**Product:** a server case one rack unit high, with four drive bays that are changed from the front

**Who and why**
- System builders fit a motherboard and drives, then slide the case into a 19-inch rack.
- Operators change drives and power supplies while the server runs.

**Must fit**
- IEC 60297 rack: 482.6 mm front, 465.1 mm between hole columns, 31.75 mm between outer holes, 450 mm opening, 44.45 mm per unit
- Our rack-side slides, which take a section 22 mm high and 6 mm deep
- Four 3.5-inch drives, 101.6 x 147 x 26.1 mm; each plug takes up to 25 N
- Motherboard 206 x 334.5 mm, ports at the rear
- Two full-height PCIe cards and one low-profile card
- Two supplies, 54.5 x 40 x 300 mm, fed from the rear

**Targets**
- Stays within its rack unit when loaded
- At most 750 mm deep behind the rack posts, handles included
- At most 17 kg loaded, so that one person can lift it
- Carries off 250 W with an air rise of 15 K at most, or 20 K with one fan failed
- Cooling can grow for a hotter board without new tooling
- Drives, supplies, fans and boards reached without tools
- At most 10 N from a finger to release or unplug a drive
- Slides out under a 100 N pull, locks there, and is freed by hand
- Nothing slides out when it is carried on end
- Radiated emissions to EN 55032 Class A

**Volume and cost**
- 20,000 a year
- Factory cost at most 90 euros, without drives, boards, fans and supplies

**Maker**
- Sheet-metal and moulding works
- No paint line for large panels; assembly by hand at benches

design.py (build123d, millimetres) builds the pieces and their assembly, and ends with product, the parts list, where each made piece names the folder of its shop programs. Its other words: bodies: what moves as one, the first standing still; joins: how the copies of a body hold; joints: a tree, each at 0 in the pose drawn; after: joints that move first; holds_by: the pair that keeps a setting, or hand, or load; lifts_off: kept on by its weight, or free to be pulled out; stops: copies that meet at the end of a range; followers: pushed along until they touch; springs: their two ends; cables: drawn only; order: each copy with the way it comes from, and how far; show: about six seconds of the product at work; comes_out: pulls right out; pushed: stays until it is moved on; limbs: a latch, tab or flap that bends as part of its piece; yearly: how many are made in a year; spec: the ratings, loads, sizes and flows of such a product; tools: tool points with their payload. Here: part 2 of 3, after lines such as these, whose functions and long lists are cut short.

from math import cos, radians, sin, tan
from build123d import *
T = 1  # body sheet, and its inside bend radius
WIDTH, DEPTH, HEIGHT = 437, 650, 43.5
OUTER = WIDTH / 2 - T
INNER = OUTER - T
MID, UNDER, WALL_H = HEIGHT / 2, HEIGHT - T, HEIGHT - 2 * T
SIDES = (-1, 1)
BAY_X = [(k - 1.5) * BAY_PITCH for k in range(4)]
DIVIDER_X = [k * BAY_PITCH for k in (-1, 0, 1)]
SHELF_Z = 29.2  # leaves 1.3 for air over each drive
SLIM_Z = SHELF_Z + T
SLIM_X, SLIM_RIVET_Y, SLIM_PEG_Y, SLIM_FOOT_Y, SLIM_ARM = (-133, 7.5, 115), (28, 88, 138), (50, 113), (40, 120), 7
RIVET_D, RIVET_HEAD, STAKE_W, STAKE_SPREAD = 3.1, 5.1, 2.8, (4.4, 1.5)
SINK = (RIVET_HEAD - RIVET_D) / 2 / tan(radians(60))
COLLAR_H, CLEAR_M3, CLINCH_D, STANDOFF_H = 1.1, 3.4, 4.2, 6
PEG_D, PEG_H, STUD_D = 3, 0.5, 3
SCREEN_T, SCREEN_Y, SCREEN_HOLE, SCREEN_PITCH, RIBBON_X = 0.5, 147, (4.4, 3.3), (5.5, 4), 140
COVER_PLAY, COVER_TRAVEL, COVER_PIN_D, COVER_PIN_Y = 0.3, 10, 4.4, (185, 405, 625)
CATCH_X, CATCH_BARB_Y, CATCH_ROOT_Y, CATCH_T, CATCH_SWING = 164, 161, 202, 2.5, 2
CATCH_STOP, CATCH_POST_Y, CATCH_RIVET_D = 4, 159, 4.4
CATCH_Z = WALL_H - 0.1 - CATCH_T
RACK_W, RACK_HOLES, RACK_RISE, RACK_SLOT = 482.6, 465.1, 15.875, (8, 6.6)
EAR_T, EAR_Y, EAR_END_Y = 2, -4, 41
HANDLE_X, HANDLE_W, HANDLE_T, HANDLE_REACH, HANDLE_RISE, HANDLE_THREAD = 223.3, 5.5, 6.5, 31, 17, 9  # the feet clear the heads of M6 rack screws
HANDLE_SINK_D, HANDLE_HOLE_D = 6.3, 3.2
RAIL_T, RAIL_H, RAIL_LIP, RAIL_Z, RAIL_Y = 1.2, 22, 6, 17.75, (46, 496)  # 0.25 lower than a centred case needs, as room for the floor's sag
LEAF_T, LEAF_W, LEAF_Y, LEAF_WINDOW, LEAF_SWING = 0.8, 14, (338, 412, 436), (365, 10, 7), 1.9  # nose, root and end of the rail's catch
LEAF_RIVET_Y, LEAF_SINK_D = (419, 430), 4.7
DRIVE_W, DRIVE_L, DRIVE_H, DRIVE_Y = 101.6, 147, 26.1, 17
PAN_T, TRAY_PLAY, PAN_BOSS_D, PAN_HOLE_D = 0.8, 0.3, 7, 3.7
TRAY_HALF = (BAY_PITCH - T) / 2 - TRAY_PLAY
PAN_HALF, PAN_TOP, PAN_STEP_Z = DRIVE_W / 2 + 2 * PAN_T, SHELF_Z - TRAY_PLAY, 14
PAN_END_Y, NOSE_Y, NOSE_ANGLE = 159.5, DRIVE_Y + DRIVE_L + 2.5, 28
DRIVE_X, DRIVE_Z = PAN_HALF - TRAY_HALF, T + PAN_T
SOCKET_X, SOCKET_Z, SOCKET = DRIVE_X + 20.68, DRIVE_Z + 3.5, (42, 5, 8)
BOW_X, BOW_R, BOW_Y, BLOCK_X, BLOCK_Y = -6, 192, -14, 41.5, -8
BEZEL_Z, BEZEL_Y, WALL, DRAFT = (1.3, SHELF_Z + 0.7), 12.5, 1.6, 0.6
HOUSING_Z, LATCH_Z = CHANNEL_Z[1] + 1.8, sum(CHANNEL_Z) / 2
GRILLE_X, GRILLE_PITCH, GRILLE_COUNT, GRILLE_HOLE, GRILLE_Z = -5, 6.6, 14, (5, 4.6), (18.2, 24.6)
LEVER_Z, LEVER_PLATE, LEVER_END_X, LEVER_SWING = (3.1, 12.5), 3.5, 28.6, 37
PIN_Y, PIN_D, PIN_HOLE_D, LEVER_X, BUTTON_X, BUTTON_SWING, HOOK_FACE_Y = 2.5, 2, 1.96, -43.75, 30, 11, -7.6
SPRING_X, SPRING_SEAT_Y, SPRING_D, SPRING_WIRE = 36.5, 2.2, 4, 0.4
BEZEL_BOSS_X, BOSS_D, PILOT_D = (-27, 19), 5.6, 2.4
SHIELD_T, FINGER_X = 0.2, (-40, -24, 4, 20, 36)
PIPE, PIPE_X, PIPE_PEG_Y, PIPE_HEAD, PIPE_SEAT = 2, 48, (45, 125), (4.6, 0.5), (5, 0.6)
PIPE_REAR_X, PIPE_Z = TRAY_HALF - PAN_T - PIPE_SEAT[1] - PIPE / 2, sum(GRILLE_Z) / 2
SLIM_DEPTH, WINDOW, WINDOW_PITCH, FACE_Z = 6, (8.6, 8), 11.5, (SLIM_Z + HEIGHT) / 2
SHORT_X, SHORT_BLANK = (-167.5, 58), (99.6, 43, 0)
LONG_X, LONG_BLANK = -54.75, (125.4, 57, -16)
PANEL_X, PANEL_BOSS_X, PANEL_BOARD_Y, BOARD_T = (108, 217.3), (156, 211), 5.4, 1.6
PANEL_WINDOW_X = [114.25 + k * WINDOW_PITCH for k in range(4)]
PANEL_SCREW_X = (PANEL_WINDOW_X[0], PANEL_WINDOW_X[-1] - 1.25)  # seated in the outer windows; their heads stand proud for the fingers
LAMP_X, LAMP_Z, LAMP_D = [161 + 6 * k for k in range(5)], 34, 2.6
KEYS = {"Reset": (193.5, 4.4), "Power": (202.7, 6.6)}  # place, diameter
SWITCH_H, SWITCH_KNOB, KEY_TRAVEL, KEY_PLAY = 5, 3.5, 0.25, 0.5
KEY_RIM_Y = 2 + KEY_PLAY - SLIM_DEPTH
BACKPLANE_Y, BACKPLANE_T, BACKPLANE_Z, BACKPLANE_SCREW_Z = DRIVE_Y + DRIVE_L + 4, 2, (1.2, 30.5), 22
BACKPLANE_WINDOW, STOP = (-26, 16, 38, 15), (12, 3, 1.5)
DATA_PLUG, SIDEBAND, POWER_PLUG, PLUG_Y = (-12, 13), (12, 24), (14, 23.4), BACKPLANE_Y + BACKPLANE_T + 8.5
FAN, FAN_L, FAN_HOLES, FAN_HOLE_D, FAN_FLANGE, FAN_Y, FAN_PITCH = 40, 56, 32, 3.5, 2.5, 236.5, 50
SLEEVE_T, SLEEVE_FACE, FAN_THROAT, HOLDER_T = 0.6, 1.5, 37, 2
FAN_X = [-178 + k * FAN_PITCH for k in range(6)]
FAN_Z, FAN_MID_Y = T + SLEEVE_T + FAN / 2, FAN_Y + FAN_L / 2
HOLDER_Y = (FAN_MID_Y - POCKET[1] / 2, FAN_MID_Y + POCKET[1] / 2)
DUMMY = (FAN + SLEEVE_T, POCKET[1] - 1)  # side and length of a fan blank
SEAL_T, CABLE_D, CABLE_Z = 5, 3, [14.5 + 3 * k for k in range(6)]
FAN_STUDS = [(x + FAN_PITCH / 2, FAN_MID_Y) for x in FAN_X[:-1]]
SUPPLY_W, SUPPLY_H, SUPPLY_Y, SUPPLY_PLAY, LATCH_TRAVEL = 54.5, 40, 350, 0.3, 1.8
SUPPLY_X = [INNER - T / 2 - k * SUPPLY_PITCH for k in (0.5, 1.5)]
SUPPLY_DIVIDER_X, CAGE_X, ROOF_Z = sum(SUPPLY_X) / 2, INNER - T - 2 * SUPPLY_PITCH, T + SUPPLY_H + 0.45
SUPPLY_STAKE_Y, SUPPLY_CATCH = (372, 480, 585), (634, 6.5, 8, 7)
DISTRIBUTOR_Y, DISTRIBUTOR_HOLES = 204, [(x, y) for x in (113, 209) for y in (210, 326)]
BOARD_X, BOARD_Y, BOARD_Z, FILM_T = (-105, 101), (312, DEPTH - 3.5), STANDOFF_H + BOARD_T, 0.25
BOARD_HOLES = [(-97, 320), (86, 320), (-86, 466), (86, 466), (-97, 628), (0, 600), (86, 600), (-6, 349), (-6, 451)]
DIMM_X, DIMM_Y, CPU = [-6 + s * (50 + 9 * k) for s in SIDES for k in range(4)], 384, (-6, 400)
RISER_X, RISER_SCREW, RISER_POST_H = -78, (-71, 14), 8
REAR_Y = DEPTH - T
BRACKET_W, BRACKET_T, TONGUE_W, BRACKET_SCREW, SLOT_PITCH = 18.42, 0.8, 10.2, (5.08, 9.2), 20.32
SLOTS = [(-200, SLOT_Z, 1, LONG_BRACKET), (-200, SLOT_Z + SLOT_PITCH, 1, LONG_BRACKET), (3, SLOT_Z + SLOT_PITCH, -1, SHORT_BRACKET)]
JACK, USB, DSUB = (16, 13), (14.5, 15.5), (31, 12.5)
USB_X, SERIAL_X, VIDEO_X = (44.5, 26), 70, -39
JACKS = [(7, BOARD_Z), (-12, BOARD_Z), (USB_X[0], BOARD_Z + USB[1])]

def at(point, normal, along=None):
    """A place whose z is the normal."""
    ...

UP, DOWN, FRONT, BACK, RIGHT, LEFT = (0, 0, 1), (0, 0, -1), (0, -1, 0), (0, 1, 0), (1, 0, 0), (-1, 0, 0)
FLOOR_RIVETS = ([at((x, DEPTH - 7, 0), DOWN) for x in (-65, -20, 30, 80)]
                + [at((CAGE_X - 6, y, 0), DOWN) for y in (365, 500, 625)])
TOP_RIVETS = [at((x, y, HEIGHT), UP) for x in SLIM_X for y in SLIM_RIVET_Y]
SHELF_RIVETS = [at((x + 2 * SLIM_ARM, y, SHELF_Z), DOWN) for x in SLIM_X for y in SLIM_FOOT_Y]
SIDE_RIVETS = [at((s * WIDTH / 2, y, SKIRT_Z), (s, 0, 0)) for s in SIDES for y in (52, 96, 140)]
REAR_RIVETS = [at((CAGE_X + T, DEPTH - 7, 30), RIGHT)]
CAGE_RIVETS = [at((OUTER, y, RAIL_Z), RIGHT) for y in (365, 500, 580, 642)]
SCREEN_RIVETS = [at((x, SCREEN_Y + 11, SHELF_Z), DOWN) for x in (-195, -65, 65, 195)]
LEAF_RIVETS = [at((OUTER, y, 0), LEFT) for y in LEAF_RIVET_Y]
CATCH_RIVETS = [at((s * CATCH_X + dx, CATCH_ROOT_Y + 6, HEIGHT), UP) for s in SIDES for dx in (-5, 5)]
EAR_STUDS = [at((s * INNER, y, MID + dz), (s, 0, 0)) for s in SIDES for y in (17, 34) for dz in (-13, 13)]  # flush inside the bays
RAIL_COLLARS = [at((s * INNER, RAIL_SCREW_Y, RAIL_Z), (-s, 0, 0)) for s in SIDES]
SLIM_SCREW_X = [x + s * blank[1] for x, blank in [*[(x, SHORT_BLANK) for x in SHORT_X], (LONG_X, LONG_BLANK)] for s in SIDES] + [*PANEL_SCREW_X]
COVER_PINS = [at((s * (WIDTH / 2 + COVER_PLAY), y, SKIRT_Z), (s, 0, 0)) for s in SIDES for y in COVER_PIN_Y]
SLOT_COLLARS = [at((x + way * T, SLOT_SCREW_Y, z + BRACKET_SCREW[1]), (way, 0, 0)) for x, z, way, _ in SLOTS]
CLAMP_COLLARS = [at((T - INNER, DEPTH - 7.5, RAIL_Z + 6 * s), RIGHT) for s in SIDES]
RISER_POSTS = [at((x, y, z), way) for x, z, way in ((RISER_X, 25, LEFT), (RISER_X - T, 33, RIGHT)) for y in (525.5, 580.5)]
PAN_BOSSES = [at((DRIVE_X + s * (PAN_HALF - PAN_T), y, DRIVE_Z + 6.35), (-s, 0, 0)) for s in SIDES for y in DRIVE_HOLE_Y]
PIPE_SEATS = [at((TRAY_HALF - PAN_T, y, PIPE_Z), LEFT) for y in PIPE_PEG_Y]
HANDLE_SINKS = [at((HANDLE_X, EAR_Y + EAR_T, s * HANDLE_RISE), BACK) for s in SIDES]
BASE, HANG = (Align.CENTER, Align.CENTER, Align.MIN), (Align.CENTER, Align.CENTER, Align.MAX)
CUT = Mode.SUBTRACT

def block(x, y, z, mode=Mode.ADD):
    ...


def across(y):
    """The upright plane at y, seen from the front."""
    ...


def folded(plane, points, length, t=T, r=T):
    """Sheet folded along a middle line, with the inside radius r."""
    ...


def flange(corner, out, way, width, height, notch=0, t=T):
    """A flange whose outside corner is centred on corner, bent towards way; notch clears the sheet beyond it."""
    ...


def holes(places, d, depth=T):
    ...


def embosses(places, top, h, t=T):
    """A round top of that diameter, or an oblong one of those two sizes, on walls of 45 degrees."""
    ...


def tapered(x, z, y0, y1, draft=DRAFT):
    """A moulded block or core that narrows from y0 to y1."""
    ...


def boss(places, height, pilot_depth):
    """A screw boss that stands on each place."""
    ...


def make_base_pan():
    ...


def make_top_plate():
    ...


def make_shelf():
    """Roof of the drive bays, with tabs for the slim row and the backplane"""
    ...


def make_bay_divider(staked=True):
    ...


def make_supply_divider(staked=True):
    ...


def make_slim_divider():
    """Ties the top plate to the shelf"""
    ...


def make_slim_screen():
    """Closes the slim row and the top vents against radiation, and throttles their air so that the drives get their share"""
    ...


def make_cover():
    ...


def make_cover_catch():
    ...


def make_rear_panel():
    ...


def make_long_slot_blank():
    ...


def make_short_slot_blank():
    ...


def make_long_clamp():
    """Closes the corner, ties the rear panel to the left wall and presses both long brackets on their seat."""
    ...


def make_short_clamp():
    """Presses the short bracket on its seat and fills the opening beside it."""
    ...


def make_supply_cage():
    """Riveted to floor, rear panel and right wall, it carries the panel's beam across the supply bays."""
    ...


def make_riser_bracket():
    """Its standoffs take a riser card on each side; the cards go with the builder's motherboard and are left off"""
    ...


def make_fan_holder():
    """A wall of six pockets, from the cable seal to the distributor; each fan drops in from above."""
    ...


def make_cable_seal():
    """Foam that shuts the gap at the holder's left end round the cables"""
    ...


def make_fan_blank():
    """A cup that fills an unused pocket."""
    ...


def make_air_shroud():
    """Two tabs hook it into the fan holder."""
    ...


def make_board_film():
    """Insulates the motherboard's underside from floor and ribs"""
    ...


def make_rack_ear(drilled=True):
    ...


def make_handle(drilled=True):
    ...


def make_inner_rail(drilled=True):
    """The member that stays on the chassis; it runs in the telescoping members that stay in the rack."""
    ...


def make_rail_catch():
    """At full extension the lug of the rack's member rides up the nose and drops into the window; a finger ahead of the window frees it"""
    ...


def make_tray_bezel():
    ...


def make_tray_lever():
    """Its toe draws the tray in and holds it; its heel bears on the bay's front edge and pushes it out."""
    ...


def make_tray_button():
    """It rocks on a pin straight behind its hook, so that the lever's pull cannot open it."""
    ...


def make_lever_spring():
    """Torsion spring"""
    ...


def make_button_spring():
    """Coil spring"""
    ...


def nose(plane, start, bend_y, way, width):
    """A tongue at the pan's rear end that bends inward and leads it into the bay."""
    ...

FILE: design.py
def make_tray_pan():
    """Channel that holds the drive. Its walls are the tray's runners; the right one steps out round the light pipes and past the bay's key"""
    t, z, front = PAN_T, T + PAN_T / 2, BEZEL_Y + SHIELD_T
    side, low_side = TRAY_HALF - t / 2, DRIVE_X + PAN_HALF - t / 2
    section = [(-side, PAN_TOP), (-side, z), (low_side, z), (low_side, PAN_STEP_Z), (side, PAN_STEP_Z + side - low_side), (side, PAN_TOP)]
    with BuildPart() as pan:
        add(folded(across(PAN_END_Y), section, PAN_END_Y - front - 2 * t, t, t))
        with BuildSketch(Plane.YZ):
            Polygon((PAN_END_Y - 8, PAN_TOP), (PAN_END_Y, PAN_TOP - 2.5), (PAN_END_Y, PAN_TOP), align=None)
        extrude(amount=TRAY_HALF, both=True, mode=CUT)
        nose(Plane.XY.offset(PAN_STEP_Z), -side, NOSE_Y - 3.9, 1, 12)
        nose(Plane.XY.offset(PIPE_Z), side, NOSE_Y - 5.5, -1, 3.8)
        for s in SIDES:
            nose(Plane.YZ.offset(DRIVE_X + 45 * s), z, NOSE_Y - 2.2, 1, 6)
        for x, s in zip(BEZEL_BOSS_X, SIDES):
            flange((x + 2 * s, front, T), FRONT, UP, 40, 13, t=t)
        with BuildSketch(Plane.XY.offset(T)):
            with Locations((DRIVE_X, 88)), GridLocations(0, 62, 1, 2):
                RectangleRounded(70, 46, 5)
        extrude(amount=t, mode=CUT)
        embosses(PAN_BOSSES, PAN_BOSS_D, t, t)
        holes(PAN_BOSSES, PAN_HOLE_D)
        embosses(PIPE_SEATS, *PIPE_SEAT, t)
        holes(PIPE_SEATS, PEG_D + 0.1)
        holes([at((x, front, LATCH_Z), BACK) for x in BEZEL_BOSS_X], 3.2)
    return pan.part


def make_tray_shield():
    """Perforated screen whose fingers earth the tray on the shelf"""
    t, y, top = SHIELD_T, BEZEL_Y + SHIELD_T / 2, SHELF_Z - 2.6
    with BuildPart() as shield:
        with BuildSketch(across(BEZEL_Y)):
            with Locations((-TRAY_HALF + 0.3, 3)):
                Rectangle(2 * TRAY_HALF - 4, top - 3, align=Align.MIN)
            with Locations((-1.5, 19.3)), GridLocations(5.5, 5.3, 18, 2):
                Rectangle(4.4, 4.2, mode=CUT)
            with Locations(*[(x, LATCH_Z) for x in BEZEL_BOSS_X]):
                Circle(1.6, mode=CUT)
        extrude(amount=t, dir=BACK)
        finger = folded(Plane.YZ.offset(-2), [(y, top - 0.5), (y, top + 1.1), (y - 7.5, SHELF_Z - 0.08), (y - 10, SHELF_Z - 0.9)], 4, t, 4 * t)
        with Locations(*[(x, 0) for x in FINGER_X]):
            add(finger)
    return shield.part


def pipe_plan():
    """Seen from above, the pipes jog in from the pan's wall to their windows; they end in the lee of its nose."""
    return [(PIPE_X, BLOCK_Y), (PIPE_X, -2), (PIPE_REAR_X, BEZEL_Y - 2), (PIPE_REAR_X, NOSE_Y - 3.2)]


def make_light_pipe(staked=True):
    with BuildPart() as pipe:
        for level in GRILLE_Z:
            add(folded(Plane.XY.offset(level - PIPE / 2), pipe_plan(), PIPE, PIPE, 6))
        for y in PIPE_PEG_Y:  # ties and heat-staked pegs
            block((PIPE_REAR_X - PIPE / 2, PIPE_REAR_X + PIPE / 2), (y - 2, y + 2), GRILLE_Z)
            with Locations(at((PIPE_REAR_X + PIPE / 2, y, PIPE_Z), RIGHT)):
                Cylinder(PEG_D / 2, PAN_T + (0 if staked else PIPE_HEAD[1] * (PIPE_HEAD[0] / PEG_D) ** 2), align=BASE)
                if staked:
                    with Locations((0, 0, PAN_T)):
                        Cylinder(PIPE_HEAD[0] / 2, PIPE_HEAD[1], align=BASE)
    return pipe.part


# Slim row
def slim_shell(x):
    z = (SLIM_Z + 0.1, HEIGHT - 0.1)
    with BuildPart() as shell:
        add(tapered(x, z, 0, -SLIM_DEPTH, 1))
        chamfer(shell.faces().sort_by(Axis.Y)[0].edges(), 0.4)
        add(tapered((x[0] + WALL, x[1] - WALL), (z[0] + WALL, z[1] - WALL), 0, 2 - SLIM_DEPTH, 1), mode=CUT)
    return shell.part


def slim_windows(x, count):
    with Locations(at((x, -SLIM_DEPTH, FACE_Z), FRONT)), GridLocations(WINDOW_PITCH, 0, count, 1):
        Box(*WINDOW, 2, align=HANG, mode=CUT)


def slim_blank(width, screw_x, windows_x):
    with BuildPart() as blank:
        add(slim_shell((-width / 2, width / 2)))
        for s in SIDES:  # wells for the screws
            x = s * screw_x
            add(tapered(sorted((x - s * 5, s * (width / 2 - 1))), (SLIM_Z + 1, HEIGHT - 1), 1 - SLIM_DEPTH, 0, 1))
            add(tapered((x - 3.5, x + 3.5), (FACE_Z - 4.5, FACE_Z + 4.5), -SLIM_DEPTH, -2, 1), mode=CUT)
            holes([at((x, 0, FACE_Z), BACK)], CLEAR_M3, 2)
        slim_windows(windows_x, 6)
        if windows_x:
            block((20, 49), (-SLIM_DEPTH, 0.4 - SLIM_DEPTH), (FACE_Z - 4, FACE_Z + 4), CUT)  # badge recess
    return blank.part


def make_short_blank():
    return slim_blank(*SHORT_BLANK)


def make_long_blank():
    return slim_blank(*LONG_BLANK)

def make_control_panel():
    with BuildPart() as panel:
        add(slim_shell(PANEL_X))
        slim_windows(sum(PANEL_WINDOW_X) / 4, 2)
        for x, pad in zip(PANEL_WINDOW_X[::3], ((-5.5, 5.5), (-5.5, 6))):  # wells for the screws
            add(tapered((x + pad[0], x + pad[1]), (SLIM_Z + 1, HEIGHT - 1), 1 - SLIM_DEPTH, 0, 1))
            add(tapered((x - WINDOW[0] / 2, x + WINDOW[0] / 2), (FACE_Z - WINDOW[1] / 2, FACE_Z + WINDOW[1] / 2), -SLIM_DEPTH, -2, 1), mode=CUT)
        holes([at((x, 0, FACE_Z), BACK) for x in PANEL_SCREW_X], CLEAR_M3, 2)
        boss([at((x, 2 - SLIM_DEPTH, FACE_Z), BACK) for x in PANEL_BOSS_X], PANEL_BOARD_Y + SLIM_DEPTH - 2, 8.8)
        holes([at((x, -SLIM_DEPTH, LAMP_Z), BACK) for x in LAMP_X], LAMP_D + 0.2, 2)
        for x, d in KEYS.values():
            holes([at((x, -SLIM_DEPTH, FACE_Z), BACK)], d + 0.4, 2)
    return panel.part


def key(d, proud):
    """A button that its rim keeps behind the panel; its play takes up the scatter, so that it never holds the switch shut."""
    top = PANEL_BOARD_Y - SWITCH_H
    with BuildPart() as cap:
        with Locations(at((0, KEY_RIM_Y, 0), FRONT)):
            Cylinder(d / 2, 2 + KEY_PLAY + proud, align=BASE)
            Cylinder(d / 2 + 0.7, 1, align=HANG)
        chamfer(cap.faces().sort_by(Axis.Y)[0].edges(), 0.4)
        with Locations(at((0, KEY_RIM_Y + 1, 0), BACK)):  # stem
            Cone(2.8, 2.72, top - KEY_RIM_Y - 0.2, align=BASE)
        with Locations(at((0, top, 0), BACK)):
            Cylinder(SWITCH_KNOB / 2 + 0.25, 1, align=BASE, mode=CUT)
            Cone(1.1, 1.2, 3.6, align=HANG, mode=CUT)
    return cap.part


def make_power_button():
    return key(KEYS["Power"][1], 0.2)


def make_reset_button():
    return key(KEYS["Reset"][1], -0.7)  # sunk, so that a brushing finger misses it


def make_lamp_pipe():
    back = 2 - SLIM_DEPTH
    with BuildPart() as comb:
        block((LAMP_X[0] - 1.8, LAMP_X[-1] + 1.8), (back, back + 1.5), (LAMP_Z - 1.8, LAMP_Z + 1.8))
        with Locations(*[at((x, back, LAMP_Z), BACK) for x in LAMP_X]):
            Cylinder(LAMP_D / 2, 2, align=HANG)
            Cone(LAMP_D / 2, LAMP_D / 2 - 0.15, PANEL_BOARD_Y - 1.5 - back, align=BASE)
        with Locations(*[at((sum(pair) / 2, back, LAMP_Z), BACK) for pair in (LAMP_X[:2], LAMP_X[-2:])]):
            Cone(1, 0.85, PANEL_BOARD_Y - back, align=BASE)  # feet that the board holds down
    return comb.part


# Bare boards, with x across the chassis and y up; their tops face the front
def make_control_board():
    """Board behind the panel"""
    with BuildPart() as board:
        with BuildSketch():
            with Locations((sum(PANEL_BOSS_X) / 2, FACE_Z - 0.5)):
                Rectangle(PANEL_BOSS_X[1] - PANEL_BOSS_X[0] + 8, 11.7)
            with Locations(*[(x, FACE_Z) for x in PANEL_BOSS_X]):
                Circle(1.6, mode=CUT)
        extrude(amount=BOARD_T)
    return board.part


def make_backplane():
    """Board behind the bays, with a window for each drive's air"""
    x, z, width, height = BACKPLANE_WINDOW
    with BuildPart() as board:
        with BuildSketch():
            with Locations((0, sum(BACKPLANE_Z) / 2)):
                RectangleRounded(2 * INNER - 0.4, BACKPLANE_Z[1] - BACKPLANE_Z[0], 2)
            with Locations(*[(bay + x, z) for bay in BAY_X]):
                RectangleRounded(width, height, 2, mode=CUT)
            with Locations(*[(bay + SOCKET_X, BACKPLANE_SCREW_Z) for bay in BAY_X]):
                Circle(1.6, mode=CUT)
        extrude(amount=BACKPLANE_T)
    return board.part


# Bought parts
def turned(*outline):
    with BuildPart() as part:
        with BuildSketch(Plane.XZ):
            Polygon((0, outline[0][1]), *outline, (0, outline[-1][1]), align=None)
        revolve(axis=Axis.Z)
    return part.part


def make_rivet(grip, head=RIVET_HEAD, sink=SINK):
    r = RIVET_D / 2
    return turned((head / 2, 0), (r, -sink), (r, -grip), (2.3, -grip), (2.3, -grip - 0.7), (1.7, -grip - 1.2))


def make_blind_rivet(grip):
    r = RIVET_D / 2
    with BuildPart() as rivet:
        add(turned((RIVET_HEAD / 2, 0), (r, -SINK), (r, -grip), (2.2, -grip), (2.2, -grip - 1), (r, -grip - 1.6), (r, -grip - 3)))
        Cylinder(0.9, 1.5, align=HANG, mode=CUT)
    return rivet.part


def make_cage_rivet():
    r = RIVET_D / 2
    return turned((RIVET_HEAD / 2, 0), (r, -SINK), (r, SINK - 2 * T), (RIVET_HEAD / 2, -2 * T))


def make_catch_rivet():
    """Its shoulder takes the force of setting, not the plastic."""
    r, shoulder, grip = RIVET_D / 2, CATCH_RIVET_D / 2, HEIGHT - CATCH_Z
    return turned((RIVET_HEAD / 2, 0), (r, -SINK), (r, -T), (shoulder, -T), (shoulder, -grip), (3.75, -grip), (3.75, -grip - 0.8))


def make_cover_pin():
    r = RIVET_D / 2
    return turned((RIVET_HEAD / 2, 0), (r, -SINK), (r, -T), (COVER_PIN_D / 2, -T), (COVER_PIN_D / 2, 0.1 - 2 * T - COVER_PLAY))


def make_screw(d, length, head, height, sunk=False):
    """Cross-recessed screw with a pan or a countersunk head."""
    top = 0 if sunk else height
    crown = [(head / 2, 0), (d / 2, -height)] if sunk else [(0.3 * head, height), (head / 2, 0.45 * height), (head / 2, 0), (d / 2, 0)]
    with BuildPart() as screw:
        add(turned(*crown, (d / 2, 0.35 - length), (d / 2 - 0.35, -length)))
        with Locations((0, 0, top)):
            for turn in (0, 90):
                Box(0.5 * head, 0.6, 0.6 * height, rotation=(0, 0, turn), align=HANG, mode=CUT)
    return screw.part


def make_standoff(height):
    with BuildPart() as standoff:
        Cylinder(CLINCH_D / 2, height, align=BASE)
        Hole(1.5)
    return standoff.part


def make_nut():
    with BuildPart() as nut:
        with BuildSketch():
            RegularPolygon(2.75, 6, major_radius=False)
            Circle(1.5, mode=CUT)
        extrude(amount=2.4)
    return nut.part


def make_fan_sleeve():
    with BuildPart() as sleeve:
        with BuildSketch(Plane.XY.offset(-SLEEVE_FACE)):
            RectangleRounded(FAN + 2 * SLEEVE_T, FAN + 2 * SLEEVE_T, 3 + SLEEVE_T)
            Circle(19, mode=CUT)
        extrude(amount=SLEEVE_FACE + FAN_FLANGE)
        with BuildSketch():
            RectangleRounded(FAN - 0.2, FAN - 0.2, 2.9)
        extrude(amount=FAN_FLANGE, mode=CUT)
    return sleeve.part


def make_fan_frame():
    with BuildPart() as frame:
        with BuildSketch(*[Plane.XY.offset(z) for z in (0, (FAN_L - FAN_FLANGE) / 2, FAN_L - FAN_FLANGE)]):
            RectangleRounded(FAN, FAN, 3)
            with GridLocations(FAN_HOLES, FAN_HOLES, 2, 2):
                Circle(FAN_HOLE_D / 2, mode=CUT)
        extrude(amount=FAN_FLANGE)
        Cylinder(FAN / 2 - 0.2, FAN_L, align=BASE)
        Cylinder(18.7, FAN_L, align=BASE, mode=CUT)
        with Locations((0, 0, FAN_L)):
            Cylinder(11, FAN_L / 2, align=HANG)
            with PolarLocations(15, 3, 90):
                Box(9, 2, 3, align=HANG)
    return frame.part


def make_fan_rotor():
    with BuildPart() as rotor:
        with Locations((0, 0, FAN_L / 4)):
            Cylinder(11, FAN_L / 2 - 1)
            with PolarLocations(13.5, 5):
                Box(9, 1, 18, rotation=(40, 0, 0))
            Cylinder(18.2, FAN_L, mode=Mode.INTERSECT)
    return rotor.part


def make_drive():
    rear, (width, height, _) = DRIVE_Y + DRIVE_L, SOCKET
    with BuildPart() as drive:
        block((DRIVE_X - DRIVE_W / 2, DRIVE_X + DRIVE_W / 2), (DRIVE_Y, rear), (DRIVE_Z, DRIVE_Z + DRIVE_H))
        fillet(drive.edges().filter_by(Axis.Z), 2)
        with Locations(at((SOCKET_X, rear, SOCKET_Z), FRONT)):
            Box(width + 0.4, height + 0.4, 4.5, align=BASE, mode=CUT)
            with Locations((0, 0, 1.5)):
                Box(33.4, 1.2, 3, align=BASE)
        holes(PAN_BOSSES, 3.5, 6)
    return drive.part


def make_drive_socket():
    with BuildPart() as socket:
        Box(*SOCKET, align=BASE)
        chamfer(socket.faces().sort_by(Axis.Z)[-1].edges(), 1.2)
        with Locations((0, 0, SOCKET[2])):
            Box(34, 1.6, 4, align=HANG, mode=CUT)
    return socket.part


def make_switch_body():
    with BuildPart() as body:
        Box(6, 6, 3.5, align=BASE)
        with GridLocations(4.5, 7.5, 2, 2):
            Box(0.7, 1.5, 0.3, align=BASE)
        holes([Pos(0, 0, 3.5)], SWITCH_KNOB + 0.2, 1.3)
    return body.part


def make_supply():
    half = SUPPLY_W / 2
    with BuildPart() as supply:
        block((-half, half), (SUPPLY_Y, DEPTH), (T, T + SUPPLY_H))
        block((-20, 20), (SUPPLY_Y - 10, SUPPLY_Y), (9.2, 10.8))  # card edge
        chamfer(supply.faces().sort_by(Axis.Y)[0].edges(), 0.5)
        with Locations(at((16.5, DEPTH, T + SUPPLY_H / 2), FRONT)), GridLocations(9.5, 12, 2, 3):
            Box(7.5, 10, 20, align=BASE, mode=CUT)
        block((-25, -1), (DEPTH - 21, DEPTH), (12.5, 40), CUT)
        block((-half, 1.5 + LATCH_TRAVEL - half), (DEPTH - 40, DEPTH), (5.8, 11.2), CUT)  # the latch moves in here
        add(folded(Plane.YZ.offset(1.5), [(DEPTH, 6), (DEPTH + 22, 6), (DEPTH + 22, 38), (DEPTH, 38)], 4, 3, 3))  # handle
        with BuildSketch(Plane.YZ):  # its spring strip presses on the cage's roof and earths the chassis; drawn solid
            with Locations((DEPTH - 7, T + SUPPLY_H)):
                Trapezoid(10, ROOF_Z - T - SUPPLY_H, 8, align=(Align.CENTER, Align.MIN))
        extrude(amount=20, both=True)
    return supply.part


def make_supply_inlet():
    """IEC 60320 C14, standing on end."""
    with BuildPart() as inlet:
        block((-25, -1), (DEPTH - 21, DEPTH + 1), (12.5, 40))
        with BuildSketch(Plane((-13, DEPTH + 1, 26.25), UP, FRONT)) as recess:
            Rectangle(24.25, 16.3)
            chamfer(recess.vertices().group_by(Axis.Y)[-1], 4.5)
        extrude(amount=18.5, mode=CUT)
        with Locations(at((-13, DEPTH - 17.5, 26.25), BACK, UP)):
            with Locations((-7, 2), (7, 2)):
                Box(2, 4, 12, align=BASE)
            with Locations((0, -2)):
                Box(2, 4, 15, align=BASE)
    return inlet.part


def make_supply_latch():
    """A springy arm with a barb and a thumb tab."""
    x, barb = -SUPPLY_W / 2, SUPPLY_CATCH[0] + SUPPLY_CATCH[2] / 2 - 0.5
    with BuildPart() as latch:
        block((x, x + 1.5), (DEPTH - 39.8, DEPTH + 16), (6, 11))
        with BuildSketch(Plane.XY.offset(6)):
            Polygon((x, barb - 6), (x, barb), (x - 1.3, barb), (x - 1.3, barb - 1.5), align=None)
        extrude(amount=5)
        block((x, x + 1.5), (DEPTH + 4, DEPTH + 16), (2, 12))
        block((x, x + 8), (DEPTH + 14.5, DEPTH + 16), (2, 12))
    return latch.part


def make_distributor():
    """Its cover is a tunnel, open at both ends, that leads air from ahead of the fan wall to the supplies."""
    left, right, end, top = CAGE_X, INNER - 0.2, SUPPLY_Y + 1.7, UNDER - 0.3
    with BuildPart() as unit:
        for inset, mode in ((0, Mode.ADD), (T, CUT)):
            with BuildSketch(Plane.YZ.offset(left + inset)):
                Polygon((DISTRIBUTOR_Y, T), (end, T), (end, top - inset), (232 + inset, top - inset), (226 + inset, 36 - inset), (DISTRIBUTOR_Y, 36 - inset), align=None)
            extrude(amount=right - left - 2 * inset, mode=mode)
        block((right - T, right), (DISTRIBUTOR_Y, end), (T, 2 * T), CUT)
        block((left, right), (DISTRIBUTOR_Y, SUPPLY_Y), (STANDOFF_H, BOARD_Z))
        holes([at((left, 320, 25), LEFT)], 9.4)  # the harness leaves here
        holes([Pos(x, y, top) for x, y in DISTRIBUTOR_HOLES], 8, 8)
        holes([Pos(x, y, BOARD_Z) for x, y in DISTRIBUTOR_HOLES], CLEAR_M3, BOARD_T)
        for x in SUPPLY_X:  # card-edge sockets with their funnels
            block((x - 23, x + 23), (SUPPLY_Y - 13, SUPPLY_Y), (BOARD_Z, 13))
            block((x - 20.2, x + 20.2), (SUPPLY_Y - 11, SUPPLY_Y), (9.1, 10.9), CUT)
            add(tapered((x - 21.2, x + 21.2), (8.1, 11.9), SUPPLY_Y, SUPPLY_Y - 1, 45), mode=CUT)
    return unit.part


def make_motherboard():
    with BuildPart() as board:
        block(BOARD_X, BOARD_Y, (STANDOFF_H, BOARD_Z))
        holes([Pos(x, y, BOARD_Z) for x, y in BOARD_HOLES], CLEAR_M3, BOARD_T)
    return board.part


def make_heat_sink():
    with BuildPart() as sink:
        Box(80, 90, 4, align=BASE)
        with GridLocations(2.4, 0, 34, 1):
            Box(0.5, 90, 27, align=BASE)
    return sink.part


def make_memory():
    with BuildPart() as memory:
        Box(6, 138, 6, align=BASE)
        Box(1.3, 133.35, 33.6, align=BASE)
        with Locations((0, 0, 20)), GridLocations(0, 15, 1, 8):
            Box(3.6, 11, 13)
    return memory.part


def make_network_jack():
    """RJ45 jack, latch up."""
    with BuildPart() as jack:
        block((-JACK[0] / 2, JACK[0] / 2), (-21, 0), (0, JACK[1]))
        block((-5.95, 5.95), (-14, 0), (1.8, 8.6), CUT)
        block((-3.15, 3.15), (-14, 0), (8.6, 10.2), CUT)
        block((-2.03, 2.03), (-14, 0), (10.2, 11.7), CUT)
        block((-3.15, 3.15), (-14, -2.4), (10.2, 11.7), CUT)
    return jack.part


def make_usb_stack():
    with BuildPart() as stack:
        block((-USB[0] / 2, USB[0] / 2), (-21, 0), (0, USB[1]))
        with Locations(at((0, 0, USB[1] / 2), FRONT)), GridLocations(0, 8, 1, 2):
            Box(12.5, 5.1, 9, align=BASE, mode=CUT)
            with Locations((0, 1.1)):
                Box(11, 1.8, 9, align=BASE)
    return stack.part


def make_dsub_port():
    with BuildPart() as port:
        block((-DSUB[0] / 2, DSUB[0] / 2), (-14, 0), (0, DSUB[1]))
        with BuildSketch(Plane((0, 0, DSUB[1] / 2), RIGHT, BACK)) as shell:
            Trapezoid(17.5, 8.3, 80)
            fillet(shell.vertices(), 2)
            with GridLocations(25, 0, 2, 1):
                RegularPolygon(2.6, 6)
                Circle(1.2, mode=CUT)
        extrude(amount=5.5)
    return port.part


if __name__ == "__main__":
    short_screw, screw, long_screw = (make_screw(3, length, 5.6, 2.4) for length in (4, 5, 6))
    rail_screw, tapping_screw = make_screw(4, 5, 8, 3.1), make_screw(2.9, 9.5, 5.5, 2.4)
    drive_screw, handle_screw = make_screw(3.5, 4, 6.4, 0.8), make_screw(3, 10, HANDLE_SINK_D, 1.65, sunk=True)
    bays, supplies = [Pos(x, 0) for x in BAY_X], [Pos(x, 0) for x in SUPPLY_X]
    sides, slope = [Rot(0, 180, 0), Rot(0, 0, 0)], tan(radians(DRAFT))
    fans = [at((x, FAN_Y, FAN_Z), BACK) for x in FAN_X]
    switches = [at((x, PANEL_BOARD_Y, FACE_Z), FRONT) for x, _ in KEYS.values()]
    slots = [Pos(x, 0, z) * Rot(0, 90 - 90 * way, 0) for x, z, way, _ in SLOTS]
    rails = [Pos(0, 0, RAIL_Z) * side for side in sides]

    def copies(piece, places, outer=(Pos(),)):
        return [first * place * piece for first in outer for place in places]

    assembly = Compound(children=[
        Pos() * make_base_pan(),  # Base pan-1
        *copies(make_bay_divider(), [Pos(x, 0) for x in DIVIDER_X]),  # Bay divider
        Pos() * make_shelf(),  # Shelf-1
        *copies(make_slim_divider(), [Pos(x, 0) for x in SLIM_X]),  # Slim divider
        Pos() * make_top_plate(),  # Top plate-1
        Pos() * make_rear_panel(),  # Rear panel-1
        Pos() * make_supply_cage(),  # Supply cage-1
        Pos(SUPPLY_DIVIDER_X, 0) * make_supply_divider(),  # Supply divider-1
        Pos() * make_slim_screen(),  # Slim screen-1
        *copies(make_rivet(2 * T), SHELF_RIVETS + FLOOR_RIVETS + REAR_RIVETS),  # Rivet
        *copies(make_rivet(T + SCREEN_T), SCREEN_RIVETS),  # Screen rivet
        *copies(make_cage_rivet(), CAGE_RIVETS),  # Cage rivet
        *copies(make_blind_rivet(2 * T), TOP_RIVETS),  # Top rivet
        *copies(make_blind_rivet(3 * T), SIDE_RIVETS),  # Side rivet
        *copies(make_standoff(STANDOFF_H), [Pos(x, y) for x, y in BOARD_HOLES + DISTRIBUTOR_HOLES]),  # Standoff
        *copies(turned((STUD_D / 2, 0), (STUD_D / 2, 5.65), (1.15, 6)), [Pos(x, y) for x, y in FAN_STUDS] + EAR_STUDS),  # Stud
        *copies(make_nut(), [Pos(x, y, T + HOLDER_T) for x, y in FAN_STUDS] + [place * Pos(0, 0, T + EAR_T) for place in EAR_STUDS]),  # Nut
        Pos() * make_cover(),  # Cover-1
        *copies(make_cover_catch(), [Pos(s * CATCH_X, 0) for s in SIDES]),  # Cover catch
        *copies(make_catch_rivet(), CATCH_RIVETS),  # Catch rivet
        *copies(make_cover_pin(), COVER_PINS),  # Cover pin
        *copies(make_rack_ear(), sides, [Pos(0, 0, MID)]),  # Rack ear
        *copies(make_handle(), [Pos(s * HANDLE_X, EAR_Y, MID) for s in SIDES]),  # Handle
        *copies(handle_screw, HANDLE_SINKS, [Pos(0, 0, MID) * side for side in sides]),  # Handle screw
        *copies(make_inner_rail(), rails),  # Inner rail
        *copies(make_rail_catch(), rails),  # Rail catch
        *copies(make_rivet(RAIL_T + LEAF_T, LEAF_SINK_D, (LEAF_SINK_D - RIVET_D) / 2), LEAF_RIVETS, rails),  # Rail rivet
        *copies(rail_screw, [Rot(180, 0, 0) * Pos(0, 0, T + RAIL_T)], RAIL_COLLARS),  # Rail screw
        *copies(make_short_blank(), [Pos(x, 0) for x in SHORT_X]),  # Short blank

        Pos(LONG_X, 0) * make_long_blank(),  # Long blank-1

        *copies(screw, [at((x, -2, FACE_Z), FRONT) for x in SLIM_SCREW_X[:-2]]),  # Blank screw
        *copies(turned((2.4, 12), (2.8, 11.6), (2.8, 0), (1.5, 0), (1.5, -4.65), (1.15, -5)), [at((x, -2, FACE_Z), FRONT) for x in PANEL_SCREW_X]),  # Thumb screw
        Pos() * make_control_panel(),  # Control panel-1
        Pos() * make_lamp_pipe(),  # Lamp pipe-1
        Pos(KEYS["Reset"][0], 0, FACE_Z) * make_reset_button(),  # Reset button-1
        Pos(KEYS["Power"][0], 0, FACE_Z) * make_power_button(),  # Power button-1
        at((0, PANEL_BOARD_Y + BOARD_T, 0), FRONT) * make_control_board(),  # Control board-1
        *copies(make_switch_body(), switches),  # Switch
        *copies(turned((SWITCH_KNOB / 2, 2.7), (SWITCH_KNOB / 2, SWITCH_H)), switches),  # Switch knob
        *copies(tapping_screw, [at((x, PANEL_BOARD_Y + BOARD_T, FACE_Z), BACK) for x in PANEL_BOSS_X]),  # Panel screw
        at((0, BACKPLANE_Y + BACKPLANE_T, 0), FRONT) * make_backplane(),  # Backplane-1
        *copies(make_drive_socket(), [at((SOCKET_X, BACKPLANE_Y, SOCKET_Z), FRONT)], bays),  # Drive socket
        *copies(screw, [at((SOCKET_X, BACKPLANE_Y + BACKPLANE_T, BACKPLANE_SCREW_Z), BACK)], bays),  # Backplane screw
        Pos() * make_fan_holder(),  # Fan holder-1
        Pos() * make_cable_seal(),  # Cable seal-1
        *copies(make_fan_blank(), [at((x, HOLDER_Y[0] + 0.3, T + DUMMY[0] / 2 - DUMMY[1] * slope), (0, 1, slope)) for x in FAN_X[:2]]),  # Fan blank
        *copies(make_fan_frame(), fans[2:]),  # Fan
        *copies(make_fan_rotor(), fans[2:]),  # Fan rotor
        *copies(make_fan_sleeve(), [Pos(), at((0, 0, FAN_L), DOWN)], fans[2:]),  # Fan sleeve
        Pos() * make_distributor(),  # Distributor-1
        *copies(make_supply(), supplies),  # Supply
        *copies(make_supply_inlet(), supplies),  # Supply inlet
        *copies(make_supply_latch(), supplies),  # Supply latch
        Pos() * make_board_film(),  # Board film-1
        Pos() * make_motherboard(),  # Motherboard-1
        Pos(*CPU, BOARD_Z + 3) * Box(45, 52, 6),  # Processor-1
        Pos(*CPU, BOARD_Z + 6) * make_heat_sink(),  # Heat sink-1
        *copies(make_memory(), [Pos(x, DIMM_Y, BOARD_Z) for x in DIMM_X]),  # Memory
        *copies(make_network_jack(), [Pos(x, REAR_Y, z) for x, z in JACKS]),  # Network jack
        *copies(make_usb_stack(), [Pos(x, REAR_Y, BOARD_Z) for x in USB_X]),  # USB stack
        Pos(SERIAL_X, REAR_Y, BOARD_Z) * make_dsub_port(),  # Serial port-1
        Pos(VIDEO_X, REAR_Y, BOARD_Z) * make_dsub_port(),  # Video port-1
        *copies(long_screw, [Pos(x, y, BOARD_Z + T * (k == 2)) for k, (x, y) in enumerate(BOARD_HOLES + DISTRIBUTOR_HOLES)]),  # Board screw
        Pos() * make_riser_bracket(),  # Riser bracket-1
        *copies(make_standoff(RISER_POST_H), RISER_POSTS),  # Riser standoff
        at((RISER_SCREW[0], DEPTH, RISER_SCREW[1]), BACK) * short_screw,  # Riser screw-1
        *copies(make_long_slot_blank(), slots[:2]),  # Long slot blank
        slots[2] * make_short_slot_blank(),  # Short slot blank-1
        Pos() * make_long_clamp(),  # Long clamp-1
        Pos() * make_short_clamp(),  # Short clamp-1
        *copies(screw, [Rot(180, 0, 0) * Pos(0, 0, 2 * T + BRACKET_T)], SLOT_COLLARS),  # Slot screw
        *copies(short_screw, [Rot(180, 0, 0) * Pos(0, 0, 2 * T)], CLAMP_COLLARS),  # Clamp screw
        Pos() * make_air_shroud(),  # Air shroud-1
        *copies(make_tray_pan(), bays),  # Tray pan
        *copies(make_tray_shield(), bays),  # Tray shield
        *copies(make_light_pipe(), bays),  # Light pipe
        *copies(make_tray_bezel(), bays),  # Tray bezel
        *copies(make_tray_lever(), bays),  # Tray lever
        *copies(make_tray_button(), bays),  # Tray button
        *copies(make_lever_spring(), bays),  # Lever spring
        *copies(make_button_spring(), [at((SPRING_X, SPRING_SEAT_Y, LATCH_Z), BACK)], bays),  # Button spring
        *copies(turned((0.8, 0), (PIN_D / 2, 0.2), (PIN_D / 2, 13.8), (0.8, 14)), [Pos(x, PIN_Y, 1.4) for x in (LEVER_X, BUTTON_X)], bays),  # Tray pin
        *copies(tapping_screw, [at((x, BEZEL_Y + SHIELD_T + PAN_T, LATCH_Z), BACK) for x in BEZEL_BOSS_X], bays),  # Tray screw
        *copies(make_drive(), bays),  # Drive
        *copies(drive_screw, [place * Rot(180, 0, 0) for place in PAN_BOSSES], bays),  # Drive screw
    ])


def many(name, first, last=None):
    """Names of the copies 1 to first, or first to last."""
    return [f"{name}-{k}" for k in (range(first, last + 1) if last else range(1, first + 1))]


def put(names, way, travel=50):
    return {"put": names, "from": way, "travel": travel}


def made(names, material, finish, **more):
    return {name: {"folder": name.lower().replace(" ", "_"), "material": material, "finish": finish, **more} for name in names}


def unit(bought, material, finish, grams, **more):
    return {"bought": bought, "material": material, "finish": finish, "grams": grams, **more}


def thread(d, pitch, start, end, male=True):
    return {"male": male, "d": d, "pitch": pitch, "from": list(start), "to": list(end)}


def wire(d, finish, *points):
    return {"d": d, "finish": finish, "through": [["frame", list(point), list(way)] for point, way in points]}


def lead(finish, lane, *start):
    """A cable from its first points along the fan holder, through the seal at its left end, to the motherboard."""
    x, y, z, end_y = CABLE_D / 2 - INNER, DISTRIBUTOR_Y - 8, CABLE_Z[lane], 340 + 8 * lane
    return wire(CABLE_D, finish, *[(point, BACK) for point in start], ((start[-1][0] - 14, y, z), LEFT), ((x + 20, y, z), LEFT), ((x, HOLDER_Y[0] - 12, z), BACK),
                ((x, HOLDER_Y[1], z), BACK), ((-116, end_y, z), RIGHT), ((-100, end_y, BOARD_Z), DOWN))


STEEL, PLASTIC = "galvanised steel DX51D", "PC-ABS V0"
SUPPLY = "hot-plug power supply 54.5 x 40 x 300, 100 to 240 V, 12 V 500 W, fused, with its own fan and latch"
FAN_UNIT, SWITCH = "fan 40 x 56 12 V 13 W 24 CFM 600 Pa", "tact switch for surface mount, 6 mm square, 5 high, 3.5 N"
MOTHERBOARD = "server motherboard 206 x 334.5 with its memory and ports"
product = {
    "name": "1U four-bay server chassis",
    "yearly": 20000,
    "pieces": {
        **made(["Base pan", "Top plate", "Cover", "Shelf", "Slim divider", "Rear panel", "Supply cage", "Riser bracket", "Slim screen",
                "Long slot blank", "Short slot blank", "Long clamp", "Short clamp", "Inner rail", "Tray pan"], STEEL, "zinc steel"),
        **made(["Bay divider", "Supply divider"], STEEL, "zinc steel", set=True),
        **made(["Rack ear"], "steel DC01", "zinc steel"),
        **made(["Handle"], "aluminium A380", "#d4d9de paint"),
        **made(["Tray bezel", "Tray lever", "Short blank", "Long blank", "Control panel", "Fan holder", "Fan blank"], PLASTIC, "black plastic"),
        **made(["Tray button", "Power button", "Reset button"], PLASTIC, "#7d3448 plastic"),
        **made(["Cover catch"], PLASTIC, "#9aa3ab plastic"),
        **made(["Light pipe"], "PC", "clear", set=True), **made(["Lamp pipe"], "PC", "clear"),
        **made(["Air shroud", "Board film"], "PC V0", "clear"), **made(["Cable seal"], "foam", "black rubber"),
        **made(["Tray shield"], "stainless spring steel 301", "stainless steel", flexible=True),
        **made(["Lever spring", "Rail catch"], "stainless spring steel 301", "stainless steel"),
        **made(["Button spring"], "stainless steel 304", "stainless steel"),
        **made(["Backplane", "Control board"], "FR4", "green plastic"),
        **{f"{name} screw": {"bought": f"ISO7045 {size}"} for name, size in (
            ("Backplane", "M3x5"), ("Board", "M3x6"), ("Riser", "M3x4"), ("Slot", "M3x5"), ("Clamp", "M3x4"), ("Rail", "M4x5"))},
        "Blank screw": {"bought": "ISO7045 M3x5", "finish": "blackened steel"},
        "Thumb screw": unit("knurled thumb screw M3 x 5, head 5.6 x 12", "steel", "blackened steel", 2.6, threads=[thread(3, 0.5, (0, 0, 0), (0, 0, -5))]),
        "Tray screw": {"bought": "TAPPING 2.9x9.5"}, "Panel screw": {"bought": "TAPPING 2.9x9.5"},
        "Standoff": {"bought": "STANDOFF M3x6"}, "Riser standoff": {"bought": "STANDOFF M3x8"},
        "Stud": {"bought": "STUD M3x6"}, "Nut": {"bought": "ISO4032 M3"},  # flush clinch heads are not drawn
        "Handle screw": unit("countersunk cross-recess screw M3 x 10, ISO 7046", "steel", "zinc steel", 0.5, threads=[thread(3, 0.5, (0, 0, -1.65), (0, 0, -10))]),
        "Drive screw": unit("wafer-head screw 6-32 UNC x 5/32", "steel", "zinc steel", 0.5, threads=[thread(3.5, 0.794, (0, 0, 0), (0, 0, -4))]),
        **{name: unit(f"countersunk steel {kind}", "steel", "zinc steel", grams, set=True) for name, kind, grams in (
            ("Rivet", "rivet 3 x 5", 0.3), ("Screen rivet", "rivet 3 x 4.5", 0.25), ("Cage rivet", "rivet 3 x 3", 0.15), ("Rail rivet", "rivet 3 x 5, small head", 0.3),
            ("Top rivet", "blind rivet 3 x 6", 0.35), ("Side rivet", "blind rivet 3 x 7", 0.4))},
        "Catch rivet": unit("steel shoulder rivet 4.4 x 3.6, head 7.5, tail 3", "steel", "zinc steel", 0.7, set=True),
        "Cover pin": unit("steel shoulder rivet 4.4 x 1.2, tail 3", "steel", "zinc steel", 0.2, set=True),  # a rivet maker's special
        "Tray pin": unit("grooved pin 2 x 14, grooves at its lower end, ISO 8745", "steel", "steel", 0.35),
        "Fan sleeve": unit("silicone anti-vibration sleeve for a 40 mm flange", "silicone", "black rubber", 1.2),
        "Fan": unit(FAN_UNIT, "PBT", "black plastic", 70), "Fan rotor": unit(FAN_UNIT, "PBT", "dark grey plastic", 20),
        "Switch": unit(SWITCH, "PA6", "black plastic", 0.25), "Switch knob": unit(SWITCH, "acetal", "grey plastic", 0.03),
        "Drive socket": unit("SAS drive socket, 29 pins, SFF-8482", "LCP", "black plastic", 2),
        "Distributor": unit("power distributor for two supplies, 12 V 42 A, in a steel cover", "steel", "zinc steel", 450),
        "Supply": unit(SUPPLY, "steel", "zinc steel", 900), "Supply inlet": unit(SUPPLY, "PA6", "black plastic", 10),
        "Supply latch": unit(SUPPLY, "PC", "#b5414b plastic", 1, flexible=True),
        "Drive": unit("3.5 inch SAS hard drive, 9 W", "aluminium", "aluminium", 650,
                      threads=[thread(3.5, 0.794, (p * Pos(0, 0, PAN_T)).position, (p * Pos(0, 0, 6)).position, False) for p in PAN_BOSSES]),
        **{name: unit(MOTHERBOARD, material, finish, grams, prop=True) for name, material, finish, grams in (
            ("Motherboard", "FR4", "#2c6a45 plastic", 650), ("Memory", "FR4", "black plastic", 25), ("Network jack", "steel", "nickel", 6),
            ("USB stack", "steel", "nickel", 5), ("Serial port", "steel", "nickel", 8), ("Video port", "PBT", "#3c55b4 plastic", 8))},
        "Processor": unit("processor 95 W in its socket", "ceramic", "nickel", 80, prop=True),
        "Heat sink": unit("passive 1U heat sink 80 x 90", "copper", "copper", 450, prop=True),
    },
    "bodies": {"frame": [], "cover": ["Cover-1", *many("Cover catch", 2), *many("Catch rivet", 4), *many("Cover pin", 6)]},
    "joins": [
        *[[name, "Base pan-1", "press"] for name in many("Standoff", 13) + many("Stud", 13)],
        *[[name, "Riser bracket-1", "press"] for name in many("Riser standoff", 4)],
        *[[name, "Cover-1", "stake"] for name in many("Cover pin", 6)],
        *[[name, sheet, "stake"] for name in many("Bay divider", 3) for sheet in ("Base pan-1", "Shelf-1")],
        *[["Supply divider-1", sheet, "stake"] for sheet in ("Base pan-1", "Supply cage-1")],
        *[[name, "Backplane-1", "solder"] for name in many("Drive socket", 4)],
        *[[name, "Control board-1", "solder"] for name in many("Switch", 2)],
        *[[name, "Base pan-1", "rests"] for name in many("Fan blank", 2) + ["Board film-1"]],
        ["Cable seal-1", "Fan holder-1", "glue"],
        ["Air shroud-1", "Motherboard-1", "rests"],
        ["Processor-1", "Motherboard-1", "solder"],  # only its socket is soldered; the processor is clamped in it
        ["Heat sink-1", "Processor-1", "rests"],  # sprung screws hold it on the socket
    ],
    "limbs": [{"name": f"catch {n}", "of": f"Cover catch-{n}", "box": [[-11, CATCH_BARB_Y - 6, SLIM_Z], [11, CATCH_ROOT_Y - 0.1, HEIGHT + 1]],
               "at": [0, CATCH_ROOT_Y - 0.1, CATCH_Z + CATCH_T / 2], "axis": RIGHT, "range": [0, CATCH_STOP]} for n in (1, 2)]
    + [{"name": f"rail catch {n}", "of": f"Rail catch-{n}", "box": [[OUTER, LEAF_Y[0] - 1, -LEAF_W], [OUTER + RAIL_LIP + 1, LEAF_Y[1] - 1, LEAF_W]],
        "at": [s * (OUTER + RAIL_T + LEAF_T / 2), LEAF_Y[1] - 1, RAIL_Z], "axis": [0, 0, -s], "range": [0, LEAF_SWING]} for n, s in enumerate(SIDES, 1)],
    # The cover's pins lock it down in the L-slots; it lifts off only at the end of its slide
    "joints": [{"name": "cover", "type": "slide", "on": "frame", "moves": "cover", "at": [0, DEPTH, HEIGHT], "axis": BACK, "range": [0, COVER_TRAVEL], "lifts_off": True,
                "after": {"catch 1": CATCH_SWING, "catch 2": CATCH_SWING}, "holds_by": ["Cover catch-1", "Top plate-1"]}],
    "stops": [{"joint": f"catch {n}", "at": CATCH_STOP, "between": [f"catch {n}", "Slim screen-1"]} for n in (1, 2)],
    "followers": [], "springs": [],
    "order": [
        {"put": ["Base pan-1"]},
        put(many("Standoff", 13) + many("Stud", 5), DOWN, 10), put(many("Stud", 6, 9), RIGHT, 10), put(many("Stud", 10, 13), LEFT, 10),
        put(many("Bay divider", 3) + ["Supply divider-1"], UP),
        put(["Supply cage-1"], UP), put(["Rear panel-1"], BACK, 20),
        put(many("Rivet", 7, 13), DOWN, 10), put(["Rivet-14"], RIGHT, 10), put(many("Cage rivet", 4), RIGHT, 10),
        {"group": "shelf", "steps": [{"put": ["Shelf-1"]}, put(many("Slim divider", 3) + ["Slim screen-1"], UP), put(many("Rivet", 6) + many("Screen rivet", 4), DOWN, 10)]},
        put(["@shelf"], UP), put(["Top plate-1"], UP), put(many("Top rivet", 9), UP, 10),
        put(many("Side rivet", 3), LEFT, 10), put(many("Side rivet", 4, 6), RIGHT, 10),
        {"group": "board", "steps": [{"put": ["Control board-1"]}, put(["Switch-1", "Switch knob-1"], FRONT), put(["Switch-2", "Switch knob-2"], FRONT)]},
        {"group": "panel", "steps": [{"put": ["Control panel-1"]}, put(["Lamp pipe-1", "Reset button-1", "Power button-1"], BACK), put(["@board"], BACK),
                                     put(many("Panel screw", 2), BACK, 12)]},
        put(["@panel"], FRONT), put(many("Short blank", 2), FRONT), put(["Long blank-1"], FRONT), put(many("Blank screw", 6) + many("Thumb screw", 2), FRONT),
        {"group": "backplane", "steps": [{"put": ["Backplane-1"]}, put(many("Drive socket", 4), FRONT)]},
        {"put": ["@backplane"], "path": [[0, 0, 1.6], [0, 12, 0], [0, 0, 45]]}, put(many("Backplane screw", 4), BACK, 10),
        put(["Fan holder-1"], UP), put(many("Nut", 5), UP), put(["Cable seal-1"], UP), put(many("Fan blank", 2), UP), put(["Distributor-1"], UP),
        {"put": [*many("Long slot blank", 2)], "path": [[-7, 0, 0], [0, 0, 1], [0, -14, 0], [0, 0, 45]]},
        {"put": ["Short slot blank-1"], "path": [[7, 0, 0], [0, -14, 0], [0, 0, 45]]},
        put(["Long clamp-1", "Short clamp-1"], UP), put(many("Slot screw", 2) + many("Clamp screw", 2), LEFT, 10), put(["Slot screw-3"], RIGHT, 10),
        {"put": ["Board film-1"], "path": [[0, 0, 3], [0, -10, 0], [0, 0, 45]]},
        {"put": ["Motherboard-1", *many("Memory", 8), *many("Network jack", 3), *many("USB stack", 2), "Serial port-1", "Video port-1"],
         "path": [[0, -10, 0], [0, 0, 45]]},
        put(["Processor-1"], UP), put(["Heat sink-1"], UP),
        {"group": "riser", "steps": [{"put": ["Riser bracket-1"]}, put(many("Riser standoff", 2), RIGHT, 10), put(many("Riser standoff", 3, 4), LEFT, 10)]},
        {"put": ["@riser"], "path": [[0, -5, 0], [0, 0, 45]]}, put(["Riser screw-1"], BACK, 10), put(many("Board screw", 13), UP),
    ],
    "show": [{"move": {"power": KEY_TRAVEL}, "seconds": 0.2}, {"move": {"power": 0, **{f"fan {n}": 720 for n in range(1, 5)}}, "light": True, "seconds": 0.7},
             {"move": {"button 2": BUTTON_SWING}, "seconds": 0.4}, {"move": {"lever 2": LEVER_SWING}, "seconds": 0.8},
             {"move": {"button 2": 0, "tray 2": 140}, "seconds": 1.5}, {"move": {"latch 1": LATCH_TRAVEL}, "seconds": 0.2},
             {"move": {"supply 1": 120}, "seconds": 1.2}, {"move": {"catch 1": CATCH_SWING, "catch 2": CATCH_SWING}, "seconds": 0.3},
             {"move": {"cover": COVER_TRAVEL}, "seconds": 0.7}],

    # Fans and control board get their current through the motherboard.
    "cables": [*[lead("red rubber", k, (x + SOCKET_X + DATA_PLUG[0], PLUG_Y, DATA_PLUG[1])) for k, x in enumerate(BAY_X)],
               lead("grey rubber", 4, (BAY_X[1] + SOCKET_X + SIDEBAND[0], PLUG_Y - 3, SIDEBAND[1])),
               lead("grey rubber", 5, (LAMP_X[2], PANEL_BOARD_Y + BOARD_T + 0.5, FACE_Z), *[(RIBBON_X, y, (SLIM_Z + WALL_H) / 2) for y in (SCREEN_Y - 20, PLUG_Y)]),
               wire(7, "yellow rubber", ((BAY_X[3] + SOCKET_X + POWER_PLUG[0], PLUG_Y + 3, POWER_PLUG[1]), BACK), ((195, DISTRIBUTOR_Y + 30, BOARD_Z), DOWN)),
               wire(9, "black rubber", ((128, 312, BOARD_Z), UP), ((CAGE_X + 4, 320, 25), LEFT), ((CAGE_X - 2, 320, 25), LEFT), ((92, 334, BOARD_Z), DOWN)),
               *[wire(1.4, finish, ((x + dx, FAN_Y + FAN_L, FAN_Z), BACK), ((x + dx, 318, BOARD_Z), DOWN))
                 for x in FAN_X[2:] for dx, finish in ((-1, "red rubber"), (1, "black rubber"))]],
    "spec": {"size": [RACK_W, None, HEIGHT], "watts": 500,
             "mates": [["Rack ear-1", "rack 19 1U"], ["Tray pan-1", "drive 3.5 bay"], ["Drive-1", "drive 3.5"],
                       ["Fan-1", "fan 40"], ["Supply inlet-1", "C14"], ["Long slot blank-1", "PCIe bracket"]],
             "work": [{"drive": "lever 1", "by": "finger", "out": "tray 1", "travel": 4, "newtons": 25}],
             "swap": {"pull": FRONT, "grip": "Tray lever-1", "release": "button 1", "tools": False},
             "air": {"in": FRONT, "watts": 250, "rise": 15}},
}

bodies, joins, joints, order = (product[word] for word in ("bodies", "joins", "joints", "order"))

for n, x in enumerate(FAN_X[2:], 1):
    bodies[f"rotor {n}"] = [f"Fan rotor-{n}"]
    joints.append({"name": f"fan {n}", "type": "hinge", "on": "frame", "moves": f"rotor {n}", "at": [x, FAN_Y, FAN_Z], "axis": BACK})
    sleeves = many("Fan sleeve", 2 * n - 1, 2 * n)
    joins += [join for sleeve in sleeves for join in ([sleeve, f"Fan-{n}", "press"], [sleeve, "Base pan-1", "rests"])]
    order += [{"group": f"fan {n}", "steps": [{"put": [f"Fan-{n}", f"Fan rotor-{n}"]}, put(sleeves[:1], FRONT), put(sleeves[1:], BACK)]}, put([f"@fan {n}"], UP)]
order.append(put(["Air shroud-1"], UP))

for n, (name, (x, _)) in enumerate(KEYS.items(), 1):
    knob, cap = name.lower(), f"{name.lower()} cap"
    bodies.update({knob: [f"Switch knob-{n}"], cap: [f"{name} button-1"]})
    joints += [{"name": knob, "type": "slide", "on": "frame", "moves": knob, "at": [x, 0, FACE_Z], "axis": BACK, "range": [0, KEY_TRAVEL]},
               {"name": cap, "type": "slide", "on": knob, "moves": cap, "at": [x, 0, FACE_Z], "axis": FRONT, "range": [0, KEY_PLAY]}]  # the panel guides the cap
